Our members are machine shops and steel stockholders that move plate and bar with small hoists, often where there is no power at the hook.
They need a hand-switched permanent magnetic lifter that hangs from the hoist, grips the steel and lets go of it again.

1. Rated load 400 kg on clean, flat steel plate 40 mm thick or more. Pull-off at least three times that, as EN 13155 asks of permanent lifting magnets.
2. Round bar of 50 to 100 mm must centre itself under the lifter. We want a rating of at least 150 kg on it, with the same factor of three.
3. Switched off, no more than 2 kgf of pull may remain.
4. One person switches it, with at most 50 N of hand force while steel is under it.
5. It must not switch off by itself. Switching off takes a second deliberate action, of 30 N at most.
6. The parts that carry the load must take three times the rated load without yielding.
7. It hangs on hoist hooks whose section is 35 mm wide and 40 mm high. The hook's seat may be at most 190 mm above the load.
8. At most 240 mm long and, apart from whatever the hand switches it with, 110 mm wide. While it is switched, nothing may reach more than 250 mm to either side of its centre line.
9. Mass 12 kg at most, so that one person can carry it.
10. Indoor use among steel chips and oil film, on loads up to 80 °C.
11. 3,000 a year.

The maker is a general metalworking firm with machining, grinding, sheet cutting, welding, presses and painting. Its regular suppliers cover castings, forgings, mouldings, springs, heat treatment, plating, magnets and standard parts.

**Design reasoning**

**What the magnet and the hand must do**

The rated load is 400 × 9.81 = 3,924 N. Three times that, 11,772 N, is both the pull-off target and the strength case for everything between sole and hook. The other hard case is the hand. Opposed magnets push back while they are switched, and the 250 mm reach limits the lever.

**Two sets of magnets, one of them turning**

Two steel poles stand side by side with a gap between them. Fixed magnets above drive flux across the gap, and a rotor below carries a second set. With the sets opposed, the flux loops inside the body and the load is free. With the rotor turned over, both sets drive flux down one pole, through the load and up the other.

A rotor alone, without fixed magnets, would be simpler. The two sets together have 9,100 mm² of magnet face. In the same 42 mm bore, with magnets 38 mm high, that takes 239 mm of magnet and a body about 289 mm long, over the 240 mm limit before any lever is added.

The fixed set is two blocks of 75 × 30 × 12 mm (4,500 mm²), and the rotor has two of 60.5 × 38 × 12 mm (4,600 mm²). The faces must nearly match or the load will not drop. The rotor gets 2% more because its flux also crosses air gaps. All are NdFeB N52M, a grade sold for use up to 100 °C.

**A narrower sole pulls harder**

For a given flux, pull rises as the contact area shrinks, until the steel saturates. A flat sole would give two strips 40 mm wide. The same flux would then reach about 1.31 T and pull about 960 kgf, which is too little. A 120° V groove, 7 mm deep, leaves two strips of 172 × 27.9 mm. At an estimated 1.88 T, the pull is B²A/2μ₀ = 1.88² × 0.0096 / (2 × 4π × 10⁻⁷) = 13.5 kN, or about 1,380 kgf.

The groove also centres round bar. Bars up to about 68 mm rest on its faces, and larger ones on its edges. The covers are notched so that a 50 mm bar can enter.

**Keeping flux out of the wrong places**

Poles and rotor shoes are S235 mild steel. Whatever joins the two sides must not be magnetic, or it shorts them. The poles are therefore welded to two 304 stainless strips, one under the bore and one near the top. The shoes are welded to the tongues of two 304 stubs, and the covers and nameplate are aluminium. The shackle pin, the bearing rings and the shims do bridge the poles. We accept that leak, estimated at 4%.

**A quarter-millimetre air gap**

The shoes run 0.25 mm from the bore on sealed 6905 bearings, 25 × 42 × 9 mm. The bearings' outside diameter is the bore's, so one honed H7 bore serves from end to end and the rear bearing guides the rotor in. The crowns are ground together with the journals after welding, because welding would move anything finished earlier. Shim rings, chosen at assembly, set 0.2 mm of play at each cover.

**Lever length against hand force**

We estimate the switching torque at 2.2 Nm on thick plate, 12.1 Nm on round bar or thin plate, and 30 Nm with nothing under the sole. The grip's centre is 165 mm from the axis, so the hand feels about 13, 73 and 182 N. To bring 12.1 Nm down to 50 N, the centre would have to be at 242 mm. With half a grip, the button and its cup beyond it, the tip would reach 308 mm, past the limit. We keep the shorter lever and put the miss to the buyer.

The lever is a 16 mm S355 tube with a 10 mm bore, designed for 35 Nm. That is 212 N at the grip and 32 Nm where the tube leaves the hub, or about 100 MPa. It swings 156° between two 10 mm stop pins, and passes a fallen shackle by 11 mm. At OFF it lies 4° above level, which leaves 31 mm for fingers under the grip.

**A lock that does not depend on hand force**

A spring detent would have to hold the 30 Nm return torque, and on thick plate, where little torque helps, the hand would then have to beat it with about 170 N. Instead, a key on a sliding rod inside the lever catches behind a fixed lock pin at ON. The key's square back bears on a flat on the pin, so the return torque cannot cam it inward. They overlap by 5.4 mm along the lever and 4 mm along the pin.

Pressing the button in the lever's tip moves the key 8 mm inward, and it then passes the pin with 2.7 mm to spare. The spring has a rate of 1.5 N/mm and is compressed by 7 mm at rest and 15 mm when pressed, so it resists the thumb with 11 to 23 N. On the way to ON, a greased 22° ramp lets the key ride over the pin without the button.

A knock on a bare button could drop the load. A steel cup, 32 mm across and pressed on the lever's tip, therefore stands 3 mm past it. A 24 mm mouth on the side away from the body lets the thumb in. The cup's wall reaches past the button on both sides of the mouth, so nothing flat can press it.

**Hanging from the hook**

A 13 mm pin passes through both poles, between the fixed magnets, and carries a forged shackle in pockets at the sides. Taken as a beam between the eyes, whose middles are 63 mm apart, the bow sees 11,772 × 63 / 4 = 185 Nm. In its 14 mm bar that is about 690 MPa, and the curve adds about a fifth. This calls for 42CrMo4 hardened to 36 HRC, which yields near 1,000 MPa.

**Making 3,000 a year**

- Poles are milled from bar, welded to the strips, then bored, honed, ground on the sole and painted. Fits are cut after welding.
- Stubs are turned from 30 mm bar, and shoes are cut from 35 mm bar whose own curve eases their edges away from the poles.
- Covers and nameplate are laser cut, so each has one thickness and plain holes. The laser also etches the nameplate's warning.
- The shackle is drop forged. The volume pays for the dies, and only the eyes need machining.
- Pins, rod, lever and cup are turned and zinc plated, the cup after its mouth is milled. The key is milled and hardened, and the rubber grip is moulded.
- Magnets are bought made to size, and bearings, shims, screws, washer and split pin in catalogue sizes.

**Order of assembly**

1. Weld, machine and paint the body before any magnet is near.
2. Weld and grind the rotor, press on its bearings and bond in its magnets.
3. Feed the rotor in with a screw jig, then bond in the fixed magnets from the ends.
4. Fit the rear shim and cover, press in the stop and lock pins, and fit the front shim and cover.
5. Build up the lever, with its cup pressed on last, push it into the hub and clamp it with one axial screw. The screw finds its thread only with the lever home and the key toward the cover.
6. Add nameplate, shackle, pin, washer and split pin.

**Check against the brief**

1. Pull-off on plate: to be tested. The estimate is 1,380 kgf (3.4 times) on ground 40 mm plate. Across a 0.1 mm gap, a body 156 mm long would pull 1,150 kgf, which falls short of three times. At 172 mm, body, rotor and magnets are a tenth longer: 1,150 × 1.1 = 1,265 kgf (3.2 times). Thinner plate needs a lower rating.
2. Round bar: centring met; the 150 kg rating is to be tested.
3. Pull left at OFF: to be tested; estimated under 1.1 kgf.
4. Hand force: missed. About 13 N on thick plate, but about 73 N on round bar or thin plate. Will the buyer take it, or allow about 310 mm of reach (12.1 Nm / 50 N = 242 mm, plus 66 mm for half a grip, the button and its cup)? The torque must be measured first, as that leaves no margin.
5. Lock: missed, as a knock from something narrow enough to enter the button's cup can release it. The button's force is to be tested: the spring takes 23 N at most, but the return torque adds friction at the key unless the hand first eases the lever toward its stop. On bar, 12.1 Nm at the key's 39 mm is 310 N, and friction of 0.15 would add 47 N at the pin and about as much again in the lever's slot, past the 30 N allowed. The nameplate must ask for that easing, which takes the hand force of point 4.
6. Three times the load: met by calculation. The shackle's bow sees about 690 × 1.2 = 830 MPa and yields near 1,000. The pin sees about 615 MPa with the shackle shifted fully to one side. Its bar must be bought quenched and tempered, and then yields at 750 MPa or more in this size.
7. Hook: met. The opening is 44 mm at the bow for the hook's 35 mm, with 67 mm above the plate screws for its 40 mm, and the seat is 166 mm above the load (limit 190). Hooks much wider than the brief's will not fit.
8. Size: met. 227 mm long (limit 240) with the shackle lying back, 99 mm wide (110) with the pin's side play, and 232 mm of reach (250).
9. Mass: met, 10.3 kg of the 12 allowed.
10. Surroundings: to be tested, and missed if the magnets themselves reach 80 °C. They then lose about 7% of their flux, and the pull falls to 1,380 × 0.93² = 1,190 kgf, or 1,090 across the gap, both under 1,200. Larger magnets must make that up. Covers and sealed bearings keep chips out of the body, but it is not sealed against liquid. The key's slot in the lever is open to chips and needs a shield.
11. Volume: the processes suit 3,000 a year.

Some weak spots remain. With no steel under the sole, the lever flies back if it is let go, so it must be switched only on a load and held. A guard against that is needed, and so far missed: a feeler just outside the front cover, which plate and bar both push up, must lock the lever while nothing is there. Its travel on plate and on each size of bar, its catch on the lever and its protection from chips have still to be worked out. A wooden bench or a floor pushes it up too, and there the lever can still fly back. The nameplate is to warn against switching on anything but steel, but the feeler must also respond to steel only, perhaps through a small magnet of its own. Whether the lever's kick on bar can still hurt must be tested. The cup keeps flat things off the button, but a corner or the end of a thin bar can still get in and drop the load. It needs a sprung lid that the thumb first swings aside. If the key's ramp runs dry and rough, it may stick on the lock pin until the button is pressed.

The model that follows doesn't have the feeler, the cup's lid, the slot's shield, the larger magnets or the nameplate's wording yet. It can't be released until those are in it and the buyer has answered about the lever.

design.py (build123d, millimetres) builds the pieces and their assembly, and ends with product, the parts list, where each made piece names the folder of its shop programs. Its other words: bodies: what moves as one, the first standing still; joins: how the copies of a body hold; joints: a tree, each at 0 in the pose drawn; after: joints that move first; holds_by: the pair that keeps a setting, or hand, or load; stops: copies that meet at the end of a range; springs: their two ends; order: each copy with the way it comes from, and how far; show: about six seconds of the product at work; stands: false if it is held, hung or bolted down; mounted: what a wall, door or bench holds; set: formed after fitting; carries: the load of its use; yearly: how many are made in a year; spec: the ratings, loads, sizes and flows of such a product; tolerances: datums, sizes and fits that matter, by piece.

FILE: design.py
"""Permanent magnetic lifter, 400 kg, switched OFF. The lever end is +x."""
from math import cos, radians, sin, tan

from build123d import *


# Body: two soft steel poles, welded to stainless separators. The sole is ground, and stays bare.
LENGTH, WIDTH, HEIGHT = 172, 90, 93
TOP_W, SHOULDER_Z = 42, 57
END = LENGTH / 2
POLE_GAP = 10
GROOVE_ANGLE, GROOVE_H = 120, 7  # V groove for round bar
GROOVE_W = POLE_GAP + 2 * GROOVE_H * tan(radians(GROOVE_ANGLE / 2))
AXIS_Z, BORE_D = 34, 42  # honed H7 right through: the rear 6905 bearing pilots the rotor in and out
STRIP_W, STRIP_T = 14, 4  # separator and bridge lie in rebates, and are welded from outside
SEPARATOR_L, SEPARATOR_Z = 171, 7.5
BRIDGE_L, BRIDGE_Z = 164, 87  # sunk, to leave room for its welds
PIN_Z, PIN_D, PIN_HOLE = 79, 13, 13.3
POCKET_R, POCKET_FLARE = 20, 22

# Magnets, N52M, magnetised through their thickness. At OFF the fixed ones (4500 mm2) have north toward +y and
# the rotor's (4600 mm2) toward -y, so the flux loops inside. At ON they add, and put nearly 1.9 T on two sole strips of
# 172 x 28: a pull-off of about 1380 kgf from ground 40 mm plate, and 1265 across a gap of 0.1.
MAGNET_T, GLUE = 12, 0.15
MAGNET_GAP = MAGNET_T + 2 * GLUE
FIXED_L, FIXED_H = 75, 30
SEAT_X, SEAT_Z, SEAT_RELIEF = 9, 56.5, 20  # they slide in from the ends, on ledges
FIXED_X = SEAT_X + FIXED_L / 2
TURNING_L, TURNING_H = 60.5, 38

# Rotor: two shoes welded to the tongues of two stainless stubs. Journals and crowns are then ground as one, between centres.
BEARING_D, BEARING_W, INNER_RING_D, BALL_D = 25, 9, 31, 4.8  # 6905
SHIM_BORE, SHIM_T = 35, 1  # chosen to suit the end play
JOURNAL_D, END_PLAY = BEARING_D + 0.01, 0.2  # a press fit; play at each cover
JOURNAL_X = END - SHIM_T - END_PLAY - BEARING_W
JOURNAL_END = JOURNAL_X + BEARING_W
AIR_GAP, SHOE_L, SHOE_BAR, CROWN_STOCK = 0.25, 143, 35, 0.35
SHOE_R = BORE_D / 2 - AIR_GAP
SHOE_OFFSET = SHOE_R + CROWN_STOCK - SHOE_BAR / 2
COLLAR_D, TONGUE_L, RELIEF_D, RELIEF_L = 30, 9, 24.5, 1
TONGUE_X = SHOE_L / 2 - TONGUE_L
TURNING_X = TONGUE_X - TURNING_L / 2  # the two magnets repel, so each lies against a tongue
HUB_D, HUB_END, LEAD_IN = 24, 127, 1.5
CENTRE_D, CENTRE_ANGLE = 5, 60  # the tail's centre hole

# Covers and nameplate
COVER_T, COVER_LIFT, COVER_R = 3, 2, 1
COVER_NOTCH = GROOVE_H + 1  # lets round bar from 50 across into the groove
COVER_SCREWS = [(side * y, z) for side in (-1, 1) for y, z in ((15, 80), (35, 9))]
PLATE_L, PLATE_W, PLATE_T, PLATE_R = 169, 33, 1, 0.5
PLATE_SCREWS = [(x, y) for x in (-74, 0, 74) for y in (-11, 11)]
PLATE_THREAD, PLATE_DRILL = 5.2, 6.4  # flat-bottomed, to stay out of the shackle pin's hole

# Shackle
BAR_D, NECK_D, NECK_L, NECK_BLEND = 14, 11.5, 30, 3
BOW_R, BOW_Z, SPLAY = 29, 65, 2
EYE_Y, EYE_D, EYE_W, EYE_FACE_D, EYE_HOLE = 31.5, 30, 13, 23, 13.5
LEAN = 63  # it rests on the rims of its pockets
PIN_L, PIN_HEAD_D, PIN_HEAD_H = 88, 18, 3
PIN_Y = EYE_Y + EYE_W / 2
EYE_PLAY, WASHER_T, SPLIT_D, SPLIT_TURN = 1, 2.5, 3.2, 16
SPLIT_AT = 2 * PIN_Y + EYE_PLAY + WASHER_T + SPLIT_D / 2

# Lever and lock. Places along the lever count from the rotor's axis.
OFF, ON, STROKE = 4, 160, 8  # degrees from +y: at OFF fingers have 31 under the grip
SWING = ON - OFF
LEVER_X, LEVER_D, LEVER_BORE = 110, 16, 10
LEVER_FOOT, LEVER_TIP = -7, 216  # the foot bottoms in the hub's blind hole
FOOT_D, FOOT_L = LEVER_D - 0.1, 20
CLAMP_D, CLAMP_L, CLAMP_HOLE = 6, 20, 6.4  # the screw finds its thread only with the lever home and the key toward the cover
PLUG_D, PLUG_L, PRESS = 11, -2 * LEVER_FOOT, 0.03
ROD_D, ROD_FOOT, ROD_TIP, ROD_FLAT, BUTTON_R = 9.5, 27, LEVER_TIP + 12, 3, 2
KEY_AT, KEY_L, KEY_W, KEY_TOP, KEY_PLAY, KEY_SCREW_AT = 40, 20, 7, 13, 0.2, -6.5
NOSE_FROM, NOSE_TO, NOSE_W = 29, 42, 15  # its back bears on the lock pin's flat over 5.4
RAMP_ANGLE, RAMP_LAND, KEY_ROOT = 22, 0.5, 0.5  # ramp, slot, rod and spring are greased
STOP_AT, LOCK_AT, LOCK_PLAY = 35, 41.5, 0.8
LOCK_FLAT, LOCK_FLAT_L = 1, 6  # from the pin's axis, and from its tip
SPRING_D, SPRING_WIRE, SPRING_COILS, SPRING_FREE = 9, 0.9, 8, 27
SPRING_L = ROD_FOOT - LEVER_FOOT - PLUG_L
GRIP_AT, GRIP_L, GRIP_D, GRIP_BORE = 120, 90, 21, 15.2  # the hand passes 25 clear of the fallen shackle
KNURL_FROM, KNURL_TO = 186, 204  # keeps the grip on in oily hands
CUP_D, CUP_BORE, CUP_MOUTH, CUP_BASE, CUP_L = 32, 28, 24, 6, 21  # stands 3 past the button
RIBS, RIB_R, RIB_PITCH, RIBS_AT = 4, 1.2, 5, 10  # at each end of the grip
STOP_D, STOP_L, LOCK_L = 10, 33, 15
SOCKET_L, STOP_CHAMFER = 18, 0.8  # the pins are pressed to the floor of H7 sockets


def beside_lever(angle, along, ahead):
    """y and z of a place beside the lever when this is swung to the angle."""
    a = radians(angle)
    return along * cos(a) - ahead * sin(a), AXIS_Z + along * sin(a) + ahead * cos(a)


ON_STOP = beside_lever(ON, STOP_AT, (LEVER_D + STOP_D) / 2)
OFF_STOP = beside_lever(OFF, STOP_AT, -(LEVER_D + STOP_D) / 2)
LOCK = beside_lever(ON, LOCK_AT, -NOSE_W / 2 - LOCK_PLAY - LOCK_FLAT)
PINS = [ON_STOP, OFF_STOP, LOCK]

# Tapped holes: thread, tap drill, depth of thread, depth of drill
M5 = (5, 4.2, 9, 10.5)
CLEAR_M3, CLEAR_M5 = 3.4, 5.5
CHAMFER = 0.5
UP = (Align.CENTER, Align.CENTER, Align.MIN)
DOWN = (Align.CENTER, Align.CENTER, Align.MAX)


def tapped(d, drill, thread_depth, depth):
    """The room of a blind tapped hole, downward from z = 0."""
    with BuildPart(mode=Mode.PRIVATE) as hole:
        with BuildSketch(Plane.XZ):
            Polygon((0, 0), (0, -depth - drill / 2 * tan(radians(20))), (drill / 2, -depth),
                    (drill / 2, -thread_depth), (d / 2, -thread_depth), (d / 2, 0), align=None)
        revolve(axis=Axis.Z)
    return hole.part


def pocket_outline():
    """Corners of the shackle pocket's two walls, in x and z: a V round the pin."""
    a = radians(POCKET_FLARE)
    x, z = POCKET_R * cos(a), PIN_Z - POCKET_R * sin(a)
    top = x + (HEIGHT - z) * tan(a)
    return [(-top, HEIGHT), (-x, z), (x, z), (top, HEIGHT)]


def make_pole(side):
    """side: -1 for the pole that carries the lock, 1 for the one on which the lever rests at OFF."""
    section = [(POLE_GAP / 2, GROOVE_H), (GROOVE_W / 2, 0), (WIDTH / 2, 0),
               (WIDTH / 2, SHOULDER_Z), (TOP_W / 2, HEIGHT), (POLE_GAP / 2, HEIGHT)]
    with BuildPart() as pole:
        with BuildSketch(Plane.YZ):
            Polygon(*[(side * y, z) for y, z in section[::side]], align=None)
            with Locations((0, AXIS_Z)):
                Circle(BORE_D / 2, mode=Mode.SUBTRACT)
        extrude(amount=END, both=True)
        with Locations((0, 0, SEPARATOR_Z + STRIP_T - HEIGHT), (0, 0, BRIDGE_Z)):  # rebates
            Box(LENGTH, STRIP_W, HEIGHT, align=UP, mode=Mode.SUBTRACT)
        with BuildSketch(Plane.XZ):  # seats of the fixed magnets, with a relief for their corners
            with Locations((SEAT_X, SEAT_Z)):
                Rectangle(END, HEIGHT, align=Align.MIN)
            with Locations((SEAT_X, AXIS_Z)):
                Rectangle(SEAT_RELIEF, HEIGHT, align=Align.MIN)
            mirror(about=Plane.YZ)
        extrude(amount=MAGNET_GAP / 2, both=True, mode=Mode.SUBTRACT)
        with BuildSketch(Plane.XZ.offset(-side * TOP_W / 2)):  # shackle pocket
            Polygon(*pocket_outline(), align=None)
            with Locations((0, PIN_Z)):
                Circle(POCKET_R)
        extrude(amount=-side * WIDTH, mode=Mode.SUBTRACT)
        with Locations(Plane.XZ * Pos(0, PIN_Z)):
            Hole(PIN_HOLE / 2)
        with Locations(*[(x, y, HEIGHT) for x, y in PLATE_SCREWS]):
            Hole(M5[0] / 2, PLATE_THREAD)
            Hole(M5[1] / 2, PLATE_DRILL)
        with Locations(*[Plane((end * END, y, z), z_dir=(end, 0, 0)) for end in (-1, 1) for y, z in COVER_SCREWS]):
            add(tapped(*M5), mode=Mode.SUBTRACT)
        with Locations(*[Plane.YZ.offset(END) * Pos(*pin) for pin in PINS]):
            Hole(STOP_D / 2, SOCKET_L)
    return pole.part


def make_on_pole():
    return make_pole(-1)


def make_off_pole():
    return make_pole(1)


def make_strip(length):
    with BuildPart() as strip:
        Box(length, STRIP_W, STRIP_T, align=UP)
    return strip.part


def make_separator():
    return make_strip(SEPARATOR_L)


def make_bridge():
    return make_strip(BRIDGE_L)


def make_cover(front):
    half = [(WIDTH / 2, COVER_LIFT), (WIDTH / 2, SHOULDER_Z), (TOP_W / 2, HEIGHT)]
    with BuildPart() as cover:
        with BuildSketch() as outline:
            Polygon(*half, *[(-y, z) for y, z in half[::-1]], align=None)
            fillet(outline.vertices(), COVER_R)
            Polygon((-GROOVE_W / 2, COVER_LIFT), (GROOVE_W / 2, COVER_LIFT), (0, COVER_NOTCH), align=None, mode=Mode.SUBTRACT)
        extrude(amount=COVER_T)
        with Locations(*COVER_SCREWS):
            Hole(CLEAR_M5 / 2)
        if front:
            with Locations((0, AXIS_Z)):
                Hole(HUB_D / 2 + 0.5)
            with Locations(*PINS):
                Hole(STOP_D / 2 + 0.4)
    return cover.part


def make_rear_cover():
    return make_cover(False)


def make_front_cover():
    return make_cover(True)


def make_nameplate():
    with BuildPart() as plate:
        with BuildSketch():
            RectangleRounded(PLATE_L, PLATE_W, PLATE_R)
        extrude(amount=PLATE_T)
        with Locations(*PLATE_SCREWS):
            Hole(CLEAR_M5 / 2)
    return plate.part


def make_stub(*end):
    """Non-magnetic: a tongue between the shoes, a collar and a journal. end: the outline beyond, as x and radius."""
    with BuildPart(mode=Mode.PRIVATE) as stub:
        with BuildSketch():
            Polygon(*end[::-1], (JOURNAL_X, JOURNAL_D / 2), (JOURNAL_X, COLLAR_D / 2), (TONGUE_X, COLLAR_D / 2), (TONGUE_X, 0), align=None)
            with Locations((JOURNAL_X, RELIEF_D / 2)):
                Rectangle(RELIEF_L, COLLAR_D, align=Align.MIN, mode=Mode.SUBTRACT)
        revolve(axis=Axis.X)
        with Locations(*[(TONGUE_X, side * (MAGNET_GAP + COLLAR_D) / 2, 0) for side in (-1, 1)]):
            Box(2 * TONGUE_L, COLLAR_D, COLLAR_D, mode=Mode.SUBTRACT)
    return stub.part


def make_rotor_shaft():
    """The front stub. Its end is the hub for the lever."""
    with BuildPart() as shaft:
        add(make_stub((JOURNAL_END, JOURNAL_D / 2), (JOURNAL_END + LEAD_IN, HUB_D / 2), (HUB_END, HUB_D / 2), (HUB_END, 0)))
        chamfer(shaft.edges().sort_by(Axis.X)[-1], 2 * CHAMFER)
        with Locations(Plane((LEVER_X, LEVER_FOOT, 0), z_dir=(0, 1, 0))):
            Cylinder(LEVER_D / 2, HUB_D, align=UP, mode=Mode.SUBTRACT)
        with Locations(Plane.YZ.offset(HUB_END)):
            Hole(CLAMP_HOLE / 2, HUB_END - LEVER_X)
    return shaft.part


def make_rotor_tail():
    with BuildPart() as tail:
        add(make_stub((JOURNAL_END, JOURNAL_D / 2), (JOURNAL_END, 0)))
        chamfer(tail.edges().sort_by(Axis.X)[-1], 2 * CHAMFER)
        with Locations(Plane.YZ.offset(JOURNAL_END)):
            Cone(0, CENTRE_D / 2, CENTRE_D / 2 / tan(radians(CENTRE_ANGLE / 2)), align=DOWN, mode=Mode.SUBTRACT)
    return tail.part


def make_pole_shoe():
    """About the rotor's axis. The bar is thinner than the bore, so the edges fall back 3 and leave the poles gently."""
    with BuildPart() as shoe:
        with Locations((0, 0, SHOE_OFFSET)):
            Cylinder(SHOE_BAR / 2, SHOE_L, rotation=(0, 90, 0))
        chamfer(shoe.edges().filter_by(GeomType.CIRCLE), 2 * CHAMFER)
        Cylinder(SHOE_R, LENGTH, rotation=(0, 90, 0), mode=Mode.INTERSECT)
        split(bisect_by=Plane.XY.offset(MAGNET_GAP / 2))
    return shoe.part


def make_shackle():
    """Upright on the pin's axis."""
    leg = BOW_Z / cos(radians(SPLAY)) + BOW_R * tan(radians(SPLAY))
    bow_ends = [Pos(0, 0, BOW_Z) * Rot(side * SPLAY, 0, 0) * Pos(0, side * BOW_R, 0) for side in (1, -1)]
    with BuildPart() as shackle:
        with BuildSketch(Plane(bow_ends[0])):
            Circle(BAR_D / 2)
        revolve(axis=Axis((0, 0, BOW_Z), (1, 0, 0)), revolution_arc=180 - 2 * SPLAY)
        with Locations(*bow_ends):
            Cylinder(BAR_D / 2, leg - NECK_L, align=DOWN)
            with Locations((0, 0, NECK_L - leg)):
                Cone(NECK_D / 2, BAR_D / 2, NECK_L - EYE_FACE_D / 2 + 2, align=DOWN)
        with BuildSketch():
            with BuildLine():
                rim = ThreePointArc((EYE_FACE_D / 2, EYE_Y - EYE_W / 2), (EYE_D / 2, EYE_Y), (EYE_FACE_D / 2, PIN_Y))
                Polyline(rim @ 1, (EYE_HOLE / 2, PIN_Y), (EYE_HOLE / 2, EYE_Y - EYE_W / 2), rim @ 0)
            make_face()
            mirror(about=Plane.XZ)
        revolve(axis=Axis.Y)
        fillet(shackle.edges().filter_by(GeomType.BSPLINE), NECK_BLEND)
    return shackle.part


def make_shackle_pin():
    with BuildPart() as pin:
        Cylinder(PIN_HEAD_D / 2, PIN_HEAD_H, align=UP)
        Cylinder(PIN_D / 2, PIN_L, align=DOWN)
        rims = pin.edges().filter_by(GeomType.CIRCLE).sort_by(Axis.Z)
        chamfer([rims[0], rims[-1]], CHAMFER)
        with Locations(Plane.XZ * Pos(0, -SPLIT_AT)):
            Hole(SPLIT_D / 2)
    return pin.part


def make_peg(length):
    """On its socket's floor."""
    with BuildPart(mode=Mode.PRIVATE) as pin:
        Cylinder((STOP_D + PRESS) / 2, SOCKET_L + length, align=UP)
        chamfer(pin.edges().filter_by(GeomType.CIRCLE), STOP_CHAMFER)
    return pin.part


def make_stop_pin():
    return make_peg(STOP_L)


def make_lock_pin():
    """Pressed in with its flat along the lever at ON, so that the key cannot be cammed back."""
    with BuildPart() as pin:
        add(make_peg(LOCK_L))
        with Locations((0, LOCK_FLAT + STOP_D / 2, SOCKET_L + LOCK_L)):
            Box(2 * STOP_D, STOP_D, LOCK_FLAT_L, align=DOWN, mode=Mode.SUBTRACT)
    return pin.part


# The lever's pieces lie along z from the rotor's axis; +x faces the cover, and +y leads toward ON.
def make_lever():
    with BuildPart() as lever:
        with Locations((0, 0, LEVER_FOOT)):
            Cylinder(FOOT_D / 2, FOOT_L, align=UP)
        with Locations((0, 0, LEVER_TIP)):
            Cylinder(LEVER_D / 2, LEVER_TIP - LEVER_FOOT - FOOT_L, align=DOWN)
        rims = lever.edges().filter_by(GeomType.CIRCLE).sort_by(Axis.Z)
        chamfer([rims[0], rims[-1]], CHAMFER)
        Hole(LEVER_BORE / 2)
        Cylinder(PLUG_D / 2, PLUG_L, mode=Mode.SUBTRACT)
        with BuildSketch(Plane.YZ * Pos(0, KEY_AT - STROKE / 2)):
            SlotOverall(KEY_L + STROKE, KEY_W + KEY_PLAY, rotation=90)
        extrude(amount=LEVER_D, mode=Mode.SUBTRACT)
        with Locations(Plane.YZ):
            Cylinder(CLAMP_HOLE / 2, LEVER_D, align=DOWN, mode=Mode.SUBTRACT)
    return lever.part


def make_spring_plug():
    """Pressed into the lever's foot, flush and with the holes in line: the spring's seat and the clamp screw's nut."""
    with BuildPart() as plug:
        Cylinder((PLUG_D + PRESS) / 2, PLUG_L)
        chamfer(plug.edges().filter_by(GeomType.CIRCLE), CHAMFER)
        with Locations(Plane.YZ):
            Hole(CLAMP_D / 2)
    return plug.part


def make_push_rod():
    """Its outer end is the release button."""
    with BuildPart() as rod:
        with Locations((0, 0, ROD_FOOT)):
            Cylinder(ROD_D / 2, ROD_TIP - ROD_FOOT, align=UP)
        fillet(rod.edges().sort_by(Axis.Z)[-1], BUTTON_R)
        chamfer(rod.edges().sort_by(Axis.Z)[0], CHAMFER)
        with Locations((ROD_FLAT + ROD_D / 2, 0, KEY_AT)):
            Box(ROD_D, ROD_D, KEY_L + KEY_PLAY, mode=Mode.SUBTRACT)
        with Locations(Plane.YZ * Pos(0, KEY_AT + KEY_SCREW_AT)):
            Hole(3 / 2)
    return rod.part


def nose_outline():
    """Clockwise in the key's x and y: the square back, the tip, and the ramp that leads toward ON."""
    start, tip, y = NOSE_FROM - KEY_AT, NOSE_TO - KEY_AT, NOSE_W / 2
    return [(start, y), (tip, y), (tip, y - RAMP_LAND), (tip - (NOSE_W - RAMP_LAND) * tan(radians(RAMP_ANGLE)), -y), (start, -y)]


def make_safety_key():
    """Along x, standing on z = 0. The foot runs in the lever's slot, and the nose lies just outside the tube."""
    skin, tall = LEVER_D / 2 - ROD_FLAT, KEY_TOP - ROD_FLAT
    start, _, tip, toe, _ = nose_outline()
    with BuildPart() as key:
        with BuildSketch():
            SlotOverall(KEY_L, KEY_W)
        extrude(amount=tall)
        neck = Plane.XY.offset(skin + KEY_ROOT)
        with BuildSketch(neck):
            Rectangle(-2 * start[0], NOSE_W)
        extrude(amount=tall - skin - KEY_ROOT)
        fillet(key.faces().filter_by(neck).sort_by(Axis.Z)[1].inner_wires()[0].edges(), KEY_ROOT)
        with BuildSketch(Plane.XY.offset(skin - KEY_ROOT)):
            Polygon(toe, (KEY_L, toe[1]), (KEY_L, start[1]), (tip[0], start[1]), tip, align=None)
        extrude(amount=tall, mode=Mode.SUBTRACT)
        step = key.edges().filter_by(GeomType.LINE).filter_by_position(Axis.Z, skin - KEY_ROOT, skin - KEY_ROOT)
        fillet(step.filter_by(Axis.X, reverse=True), KEY_ROOT)
        with Locations((KEY_SCREW_AT, 0)):
            Hole(CLEAR_M3 / 2)
    return key.part


def make_return_spring():
    return ring(SPRING_D, SPRING_D - 2 * SPRING_WIRE, SPRING_L)


def make_grip():
    with BuildPart() as grip:
        with BuildSketch(Plane.XZ):
            with Locations((GRIP_BORE / 2, 0)):
                Rectangle((GRIP_D - GRIP_BORE) / 2, GRIP_L, align=Align.MIN)
            with Locations(*[(GRIP_D / 2 - RIB_R / 3, z) for z in (RIBS_AT, GRIP_L - RIBS_AT)]):
                with GridLocations(0, RIB_PITCH, 1, RIBS):
                    Circle(RIB_R)
        revolve(axis=Axis.Z)
    return grip.part


def make_button_cup():
    """Pressed on the lever's tip. Its mouth, for the thumb, faces away from the cover."""
    with BuildPart() as cup:
        Cylinder(CUP_D / 2, CUP_L, align=UP)
        chamfer(cup.edges().filter_by(GeomType.CIRCLE), CHAMFER)
        with Locations((0, 0, CUP_BASE)):
            Cylinder(CUP_BORE / 2, CUP_L, align=UP, mode=Mode.SUBTRACT)
            Box(CUP_D, CUP_MOUTH, CUP_L, align=(Align.MAX, Align.CENTER, Align.MIN), mode=Mode.SUBTRACT)
        Hole((LEVER_D - PRESS) / 2)
    return cup.part


# Bought parts
def ring(d, bore, height):
    with BuildPart(mode=Mode.PRIVATE) as part:
        Cylinder(d / 2, height, align=UP)
        Hole(bore / 2)
    return part.part


def make_bearing_ring(outer):
    """The seals and the row of balls are one with the outer ring"""
    with BuildPart() as part:
        add(ring(BORE_D, INNER_RING_D + 0.5, BEARING_W) if outer else ring(INNER_RING_D, BEARING_D, BEARING_W))
        with Locations((0, 0, BEARING_W / 2)):
            Torus((BEARING_D + BORE_D) / 4, BALL_D / 2 - 0.03 * outer, mode=Mode.ADD if outer else Mode.SUBTRACT)
    return part.part


def make_magnet(length, height):
    with BuildPart() as magnet:
        Box(length, MAGNET_T, height)
    return magnet.part

def make_cap_screw(d, length, head_d, socket):
    """ISO 4762"""
    with BuildPart() as screw:
        Cylinder(head_d / 2, d, align=UP)
        Cylinder(d / 2, length, align=DOWN)
        rims = screw.edges().filter_by(GeomType.CIRCLE).sort_by(Axis.Z)
        chamfer([rims[0], rims[-1]], d / 10)
        with BuildSketch(Plane.XY.offset(d)):
            RegularPolygon(socket / 2, 6, major_radius=False)
        extrude(amount=-0.55 * d, mode=Mode.SUBTRACT)
    return screw.part


def make_plate_screw():
    """M5 x 6, hexagon head with a cross recess. The captive washer takes 1 of the length."""
    with BuildPart() as screw:
        with BuildSketch():
            RegularPolygon(8 / 2, 6, major_radius=False)
        extrude(amount=4.5)
        Cone(8.4, 3.9, 4.5, align=UP, mode=Mode.INTERSECT)
        Cylinder(10 / 2, 1, align=UP)
        Cylinder(5 / 2, 5, align=DOWN)
        with Locations((0, 0, 4.5)):
            Cylinder(6.6 / 2, 0.4, align=DOWN, mode=Mode.SUBTRACT)
        for plane in (Plane.XZ, Plane.YZ):
            with BuildSketch(plane):
                Polygon((-0.8, 1.8), (0.8, 1.8), (2.6, 4.5), (-2.6, 4.5), align=None)
            extrude(amount=0.5, both=True, mode=Mode.SUBTRACT)
    return screw.part


def make_split_pin():
    """ISO 1234, 3.2 x 40: half-round wire, the eye below the shackle pin and the legs spread above it."""
    gap, knee, eye = 0.05, PIN_D / 2 + 1.7, -PIN_D / 2 - 4
    with BuildPart() as pin:
        with BuildLine(Plane.XZ) as wire:
            FilletPolyline((22, knee + 5), (gap, knee), (gap, eye + 3.5), (1.7, eye + 1), (1.7, eye - 1.6), (-1.7, eye - 1.6),
                           (-1.7, eye + 1), (-gap, eye + 3.5), (-gap, knee), (-18, knee + 1), radius=1.6)
        with BuildSketch(Plane(wire.line @ 0, x_dir=(0, 1, 0), z_dir=wire.line % 0)):
            Circle(2.9 / 2)
            split(bisect_by=Plane.XZ, keep=Keep.BOTTOM)
        sweep(path=wire.line)
    return pin.part


if __name__ == "__main__":
    rotor = Pos(0, 0, AXIS_Z) * Rot(OFF, 0, 0)
    along = rotor * Plane.YZ.location  # z along the rotor

    rear, front = Plane.YZ.offset(-END - COVER_T).location, Plane.YZ.offset(END).location
    lever = rotor * Plane((LEVER_X, 0, 0), x_dir=(-1, 0, 0), z_dir=(0, 1, 0)).location
    key = lever * Plane((ROD_FLAT, 0, KEY_AT), x_dir=(0, 0, 1), z_dir=(1, 0, 0)).location
    pin = Pos(0, PIN_Y, PIN_Z) * Rot(0, SPLIT_TURN, 0) * Rot(-90, 0, 0)
    bearings = [along * Pos(0, 0, x) for x in (-JOURNAL_END, JOURNAL_X)]
    cover_screw, plate_screw = make_cap_screw(5, 10, 8.5, 4), make_plate_screw()
    assembly = Compound(children=[
        Location() * make_on_pole(),  # On pole-1
        Location() * make_off_pole(),  # Off pole-1
        Pos(0, 0, SEPARATOR_Z) * make_separator(),  # Separator-1
        Pos(0, 0, BRIDGE_Z) * make_bridge(),  # Bridge-1
        *[Pos(x, 0, SEAT_Z + FIXED_H / 2) * make_magnet(FIXED_L, FIXED_H) for x in (-FIXED_X, FIXED_X)],  # Fixed magnet
        rotor * make_rotor_shaft(),  # Rotor shaft-1
        rotor * Rot(0, 0, 180) * make_rotor_tail(),  # Rotor tail-1
        *[rotor * Rot(angle, 0, 0) * make_pole_shoe() for angle in (90, -90)],  # Pole shoe
        *[rotor * Pos(x, 0, 0) * make_magnet(TURNING_L, TURNING_H) for x in (-TURNING_X, TURNING_X)],  # Rotor magnet
        *[place * make_bearing_ring(outer=False) for place in bearings],  # Bearing inner ring
        *[place * make_bearing_ring(outer=True) for place in bearings],  # Bearing outer ring
        *[along * Pos(0, 0, x) * ring(BORE_D - 0.1, SHIM_BORE, SHIM_T) for x in (-END, END - SHIM_T)],  # Shim ring
        rear * make_rear_cover(),  # Rear cover-1
        front * make_front_cover(),  # Front cover-1
        *[rear * Pos(y, z) * Rot(180, 0, 0) * cover_screw for y, z in COVER_SCREWS],  # Cover screw
        *[front * Pos(y, z, COVER_T) * cover_screw for y, z in COVER_SCREWS],  # Cover screw
        Pos(0, 0, HEIGHT) * make_nameplate(),  # Nameplate-1
        *[Pos(x, y, HEIGHT + PLATE_T) * plate_screw for x, y in PLATE_SCREWS],  # Plate screw
        *[front * Pos(*place, -SOCKET_L) * make_stop_pin() for place in (ON_STOP, OFF_STOP)],  # Stop pin
        front * Pos(*LOCK, -SOCKET_L) * Rot(0, 0, ON) * make_lock_pin(),  # Lock pin-1
        lever * make_lever(),  # Lever-1
        lever * make_spring_plug(),  # Spring plug-1
        lever * Pos(0, 0, ROD_FOOT - SPRING_L) * make_return_spring(),  # Return spring-1
        lever * make_push_rod(),  # Push rod-1
        key * make_safety_key(),  # Safety key-1
        key * Pos(KEY_SCREW_AT, 0, KEY_TOP - ROD_FLAT) * make_cap_screw(3, 16, 5.5, 2.5),  # Key screw-1
        lever * Pos(0, 0, GRIP_AT) * make_grip(),  # Grip-1
        lever * Pos(0, 0, LEVER_TIP - CUP_BASE) * make_button_cup(),  # Button cup-1
        along * Pos(0, 0, HUB_END) * make_cap_screw(CLAMP_D, CLAMP_L, 10, 5),  # Clamp screw-1
        Pos(0, 0, PIN_Z) * Rot(0, LEAN, 0) * make_shackle(),  # Shackle-1
        pin * make_shackle_pin(),  # Shackle pin-1
        pin * Pos(0, 0, -2 * PIN_Y - EYE_PLAY - WASHER_T) * ring(28, 15, WASHER_T),  # Washer-1
        pin * Pos(0, 0, -SPLIT_AT) * Rot(90, 0, 0) * make_split_pin(),  # Split pin-1
    ])


def copies(name, first, last):
    return [f"{name}-{n}" for n in range(first, last + 1)]


def put(names, way, travel):
    return {"put": [names] if isinstance(names, str) else names, "from": way, "travel": travel}


def on_lever(along):
    return [LEVER_X, *beside_lever(OFF, along, 0)]


YELLOW = "#f2c230 paint"
BEARING = {"bought": "sealed ball bearing 6905-2RS 25 x 42 x 9", "material": "steel", "finish": "steel"}
FRONT, REAR, FAR, NEAR, ABOVE = [1, 0, 0], [-1, 0, 0], [0, 1, 0], [0, -1, 0], [0, 0, 1]
TIP = [0, cos(radians(OFF)), sin(radians(OFF))]  # the way that the lever points
FOOT = [-v for v in TIP]
SLOT = [0, -TIP[2], TIP[1]]  # the way that the rotor's slot opens
RATED = 400 * 9.81
product = {
    "name": "Permanent magnetic lifter, 400 kg",
    "yearly": 3000,
    "pieces": {  # on the poles, paint is masked off the sole, the bores, the threads and the magnets' seats
        "On pole": {"folder": "on_pole", "material": "mild steel S235", "finish": YELLOW},
        "Off pole": {"folder": "off_pole", "material": "mild steel S235", "finish": YELLOW},
        "Separator": {"folder": "separator", "material": "stainless steel 304", "finish": YELLOW},
        "Bridge": {"folder": "bridge", "material": "stainless steel 304", "finish": YELLOW},
        "Rotor shaft": {"folder": "rotor_shaft", "material": "stainless steel 304", "finish": "stainless steel"},
        "Rotor tail": {"folder": "rotor_tail", "material": "stainless steel 304", "finish": "stainless steel"},
        "Pole shoe": {"folder": "pole_shoe", "material": "mild steel S235", "finish": "blackened steel"},
        "Rear cover": {"folder": "rear_cover", "material": "aluminium 5052-H32", "finish": YELLOW},
        "Front cover": {"folder": "front_cover", "material": "aluminium 5052-H32", "finish": YELLOW},
        "Nameplate": {"folder": "nameplate", "material": "aluminium 5052-H32", "finish": "aluminium"},
        "Shackle": {"folder": "shackle", "material": "alloy steel 42CrMo4", "finish": "zinc steel"},
        "Shackle pin": {"folder": "shackle_pin", "material": "alloy steel 42CrMo4", "finish": "zinc steel"},
        "Stop pin": {"folder": "stop_pin", "material": "alloy steel 42CrMo4", "finish": "zinc steel"},
        "Lock pin": {"folder": "lock_pin", "material": "alloy steel 42CrMo4", "finish": "zinc steel"},
        "Lever": {"folder": "lever", "material": "structural steel S355", "finish": "zinc steel"},
        "Spring plug": {"folder": "spring_plug", "material": "free-cutting steel 11SMnPb30", "finish": "zinc steel"},
        "Push rod": {"folder": "push_rod", "material": "free-cutting steel 11SMnPb30", "finish": "zinc steel"},
        "Safety key": {"folder": "safety_key", "material": "alloy steel 42CrMo4", "finish": "zinc steel"},
        "Return spring": {"folder": "return_spring", "material": "spring steel", "finish": "steel"},
        "Grip": {"folder": "grip", "material": "rubber NBR", "finish": "black rubber"},
        "Button cup": {"folder": "button_cup", "material": "free-cutting steel 11SMnPb30", "finish": "zinc steel"},
        "Fixed magnet": {"bought": "block magnet NdFeB N52M 75 x 30 x 12", "material": "NdFeB", "finish": "nickel", "grams": 203},
        "Rotor magnet": {"bought": "block magnet NdFeB N52M 60.5 x 38 x 12", "material": "NdFeB", "finish": "nickel", "grams": 207},
        "Bearing inner ring": {**BEARING, "grams": 14},
        "Bearing outer ring": {**BEARING, "grams": 28},
        "Shim ring": {"bought": "bearing shim ring 35 x 42 x 1", "material": "steel", "finish": "steel", "grams": 3},
        "Cover screw": {"bought": "ISO4762 M5x10 with thread lock", "finish": YELLOW},
        "Plate screw": {"bought": "cross-recessed hexagon screw with washer M5 x 6", "material": "steel", "finish": "zinc steel", "grams": 3,
                        "threads": [{"male": True, "d": 5, "pitch": 0.8, "from": [0, 0, 0], "to": [0, 0, -5]}]},
        "Key screw": {"bought": "ISO4762 M3x16 with thread lock"},
        "Clamp screw": {"bought": "ISO4762 M6x20 with thread lock", "finish": "blackened steel"},
        "Washer": {"bought": "ISO7089 M14", "finish": "zinc steel"},
        "Split pin": {"bought": "split pin ISO 1234 3.2 x 40", "material": "steel", "finish": "zinc steel", "grams": 2, "set": True},
    },
    "bodies": {
        "frame": ["On pole-1"],  # the shackle pin, its washer and the shims count as fixed, but can turn
        "rotor": ["Rotor shaft-1", "Rotor tail-1", *copies("Pole shoe", 1, 2), *copies("Rotor magnet", 1, 2),
                  *copies("Bearing inner ring", 1, 2), "Lever-1", "Spring plug-1", "Return spring-1", "Grip-1", "Button cup-1", "Clamp screw-1"],
        "button": ["Push rod-1", "Safety key-1", "Key screw-1"],
        "shackle": ["Shackle-1"],
    },
    "joins": [
        # TIG with 309L filler, before the body is bored, the rotor is ground or any magnet is near; beads are left out
        *[[strip, pole, "weld"] for strip in ("Separator-1", "Bridge-1") for pole in ("On pole-1", "Off pole-1")],  # over a gauge in the magnets' seats
        # On the tongues' edges only, and dressed flush with their ends
        *[[stub, shoe, "weld"] for stub in ("Rotor shaft-1", "Rotor tail-1") for shoe in copies("Pole shoe", 1, 2)],
        *[[magnet, pole, "glue"] for magnet in copies("Fixed magnet", 1, 2) for pole in ("On pole-1", "Off pole-1")],
        *[[magnet, shoe, "glue"] for magnet in copies("Rotor magnet", 1, 2) for shoe in copies("Pole shoe", 1, 2)],
        ["Bearing inner ring-1", "Rotor tail-1", "press"], ["Bearing inner ring-2", "Rotor shaft-1", "press"],
        ["Stop pin-1", "On pole-1", "press"], ["Stop pin-2", "Off pole-1", "press"], ["Lock pin-1", "On pole-1", "press"],
        ["Spring plug-1", "Lever-1", "press"], ["Grip-1", "Lever-1", "press"],
        ["Button cup-1", "Lever-1", "press"],
    ],
    "joints": [
        # The key locks at ON only, and its greased ramp also lets the lever go there unpressed; at OFF its weight holds it
        {"name": "lever", "type": "hinge", "on": "frame", "moves": "rotor", "at": [0, 0, AXIS_Z], "axis": FRONT, "range": [0, SWING],
         "after": {"button": STROKE}, "holds_by": ["Safety key-1", "Lock pin-1"]},
        {"name": "button", "type": "slide", "on": "rotor", "moves": "button", "at": on_lever(KEY_AT), "axis": FOOT, "range": [0, STROKE]},
        # The shackle and its pin can also shift 4 each way along the axis, until an eye meets a pole
        {"name": "shackle", "type": "hinge", "on": "frame", "moves": "shackle", "at": [0, 0, PIN_Z], "axis": NEAR, "range": [0, 2 * LEAN]},
    ],
    "stops": [
        {"joint": "lever", "at": 0, "between": ["Lever-1", "Stop pin-2"]},
        {"joint": "lever", "at": SWING, "between": ["Lever-1", "Stop pin-1"]},
        *[{"joint": "button", "at": at, "between": ["Safety key-1", "Lever-1"]} for at in (0, STROKE)],
        *[{"joint": "shackle", "at": at, "between": ["Shackle-1", "On pole-1"]} for at in (0, 2 * LEAN)],  # on both poles
    ],
    "springs": [{"copy": "Return spring-1", "from": ["rotor", on_lever(ROD_FOOT - SPRING_L)], "to": ["button", on_lever(ROD_FOOT)]}],
    "order": [
        {"put": ["On pole-1"]}, put(["Separator-1", "Bridge-1"], FAR, 30), put("Off pole-1", FAR, 40),
        {"group": "rotor", "steps": [
            {"put": ["Rotor shaft-1"]}, put("Pole shoe-1", FOOT, 30), put("Rotor tail-1", TIP, 35), put("Pole shoe-2", TIP, 30),
            put(["Bearing inner ring-1", "Bearing outer ring-1"], REAR, 25), put(["Bearing inner ring-2", "Bearing outer ring-2"], FRONT, 60),
            put(copies("Rotor magnet", 1, 2), SLOT, 45)]},
        # A screw jig feeds in the greased rotor by its hub, and then the fixed magnets, against their pull
        put("@rotor", FRONT, 186), put("Fixed magnet-1", REAR, 88), put("Fixed magnet-2", FRONT, 88),
        put("Shim ring-1", REAR, 15), put("Rear cover-1", REAR, 25), put(copies("Cover screw", 1, 4), REAR, 20),
        put(["Stop pin-1", "Stop pin-2", "Lock pin-1"], FRONT, 40),
        put("Shim ring-2", FRONT, 50), put("Front cover-1", FRONT, 50), put(copies("Cover screw", 5, 8), FRONT, 20),
        {"group": "lever", "steps": [
            {"put": ["Lever-1"]}, put("Spring plug-1", FOOT, 25), put("Return spring-1", TIP, 216), put("Push rod-1", TIP, 196),
            put("Safety key-1", REAR, 20), put("Key screw-1", REAR, 30), put("Grip-1", TIP, 116),
            put("Button cup-1", TIP, 30)]},
        put("@lever", TIP, 70), put("Clamp screw-1", FRONT, 30),
        put("Nameplate-1", ABOVE, 20), put(copies("Plate screw", 1, 6), ABOVE, 20),
        put("Shackle-1", ABOVE, 50), put("Shackle pin-1", FAR, 100), put("Washer-1", NEAR, 20),
        put("Split pin-1", [-sin(radians(SPLIT_TURN)), 0, -cos(radians(SPLIT_TURN))], 15),
    ],
    "show": [
        {"move": {"shackle": LEAN}, "seconds": 0.8},
        {"move": {"button": STROKE}, "seconds": 0.4},
        {"move": {"lever": SWING}, "seconds": 1.5},
        {"move": {"button": 0}, "seconds": 0.6},
        {"move": {"button": STROKE}, "seconds": 0.6},
        {"move": {"lever": 0}, "seconds": 1.5},
        {"move": {"button": 0, "shackle": 0}, "seconds": 0.8},
    ],
    "carries": [{"on": ["On pole-1", "Off pole-1"], "newtons": RATED}],  # the load clings to the soles by magnetism
    "stands": False, "mounted": ["Shackle-1"],  # in use it hangs from a hoist's hook; at rest it stands on its sole
    "tolerances": {  # journals between k5 and m5 on 25; bore and crowns keep the air gap between 0.2 and 0.3
        **{stub: {"features": [{"at": [JOURNAL_X + BEARING_W / 2, 0, JOURNAL_D / 2], "size": "js5"}]} for stub in ("Rotor shaft", "Rotor tail")},
        **{pole: {"features": [{"at": [0, side * BORE_D / 2, AXIS_Z], "size": "H7"}]} for pole, side in (("On pole", -1), ("Off pole", 1))},
        "Pole shoe": {"features": [{"at": [0, 0, SHOE_R], "size": "h8"}]}},
    # The lever takes 2.2 Nm on thick plate, 12.1 on round bar or thin plate and 30 with no load under the sole; it is built for 35
    "spec": {"grams": 10300, "loads": [{"joint": "lever", "newton_metres": 35}]},
}
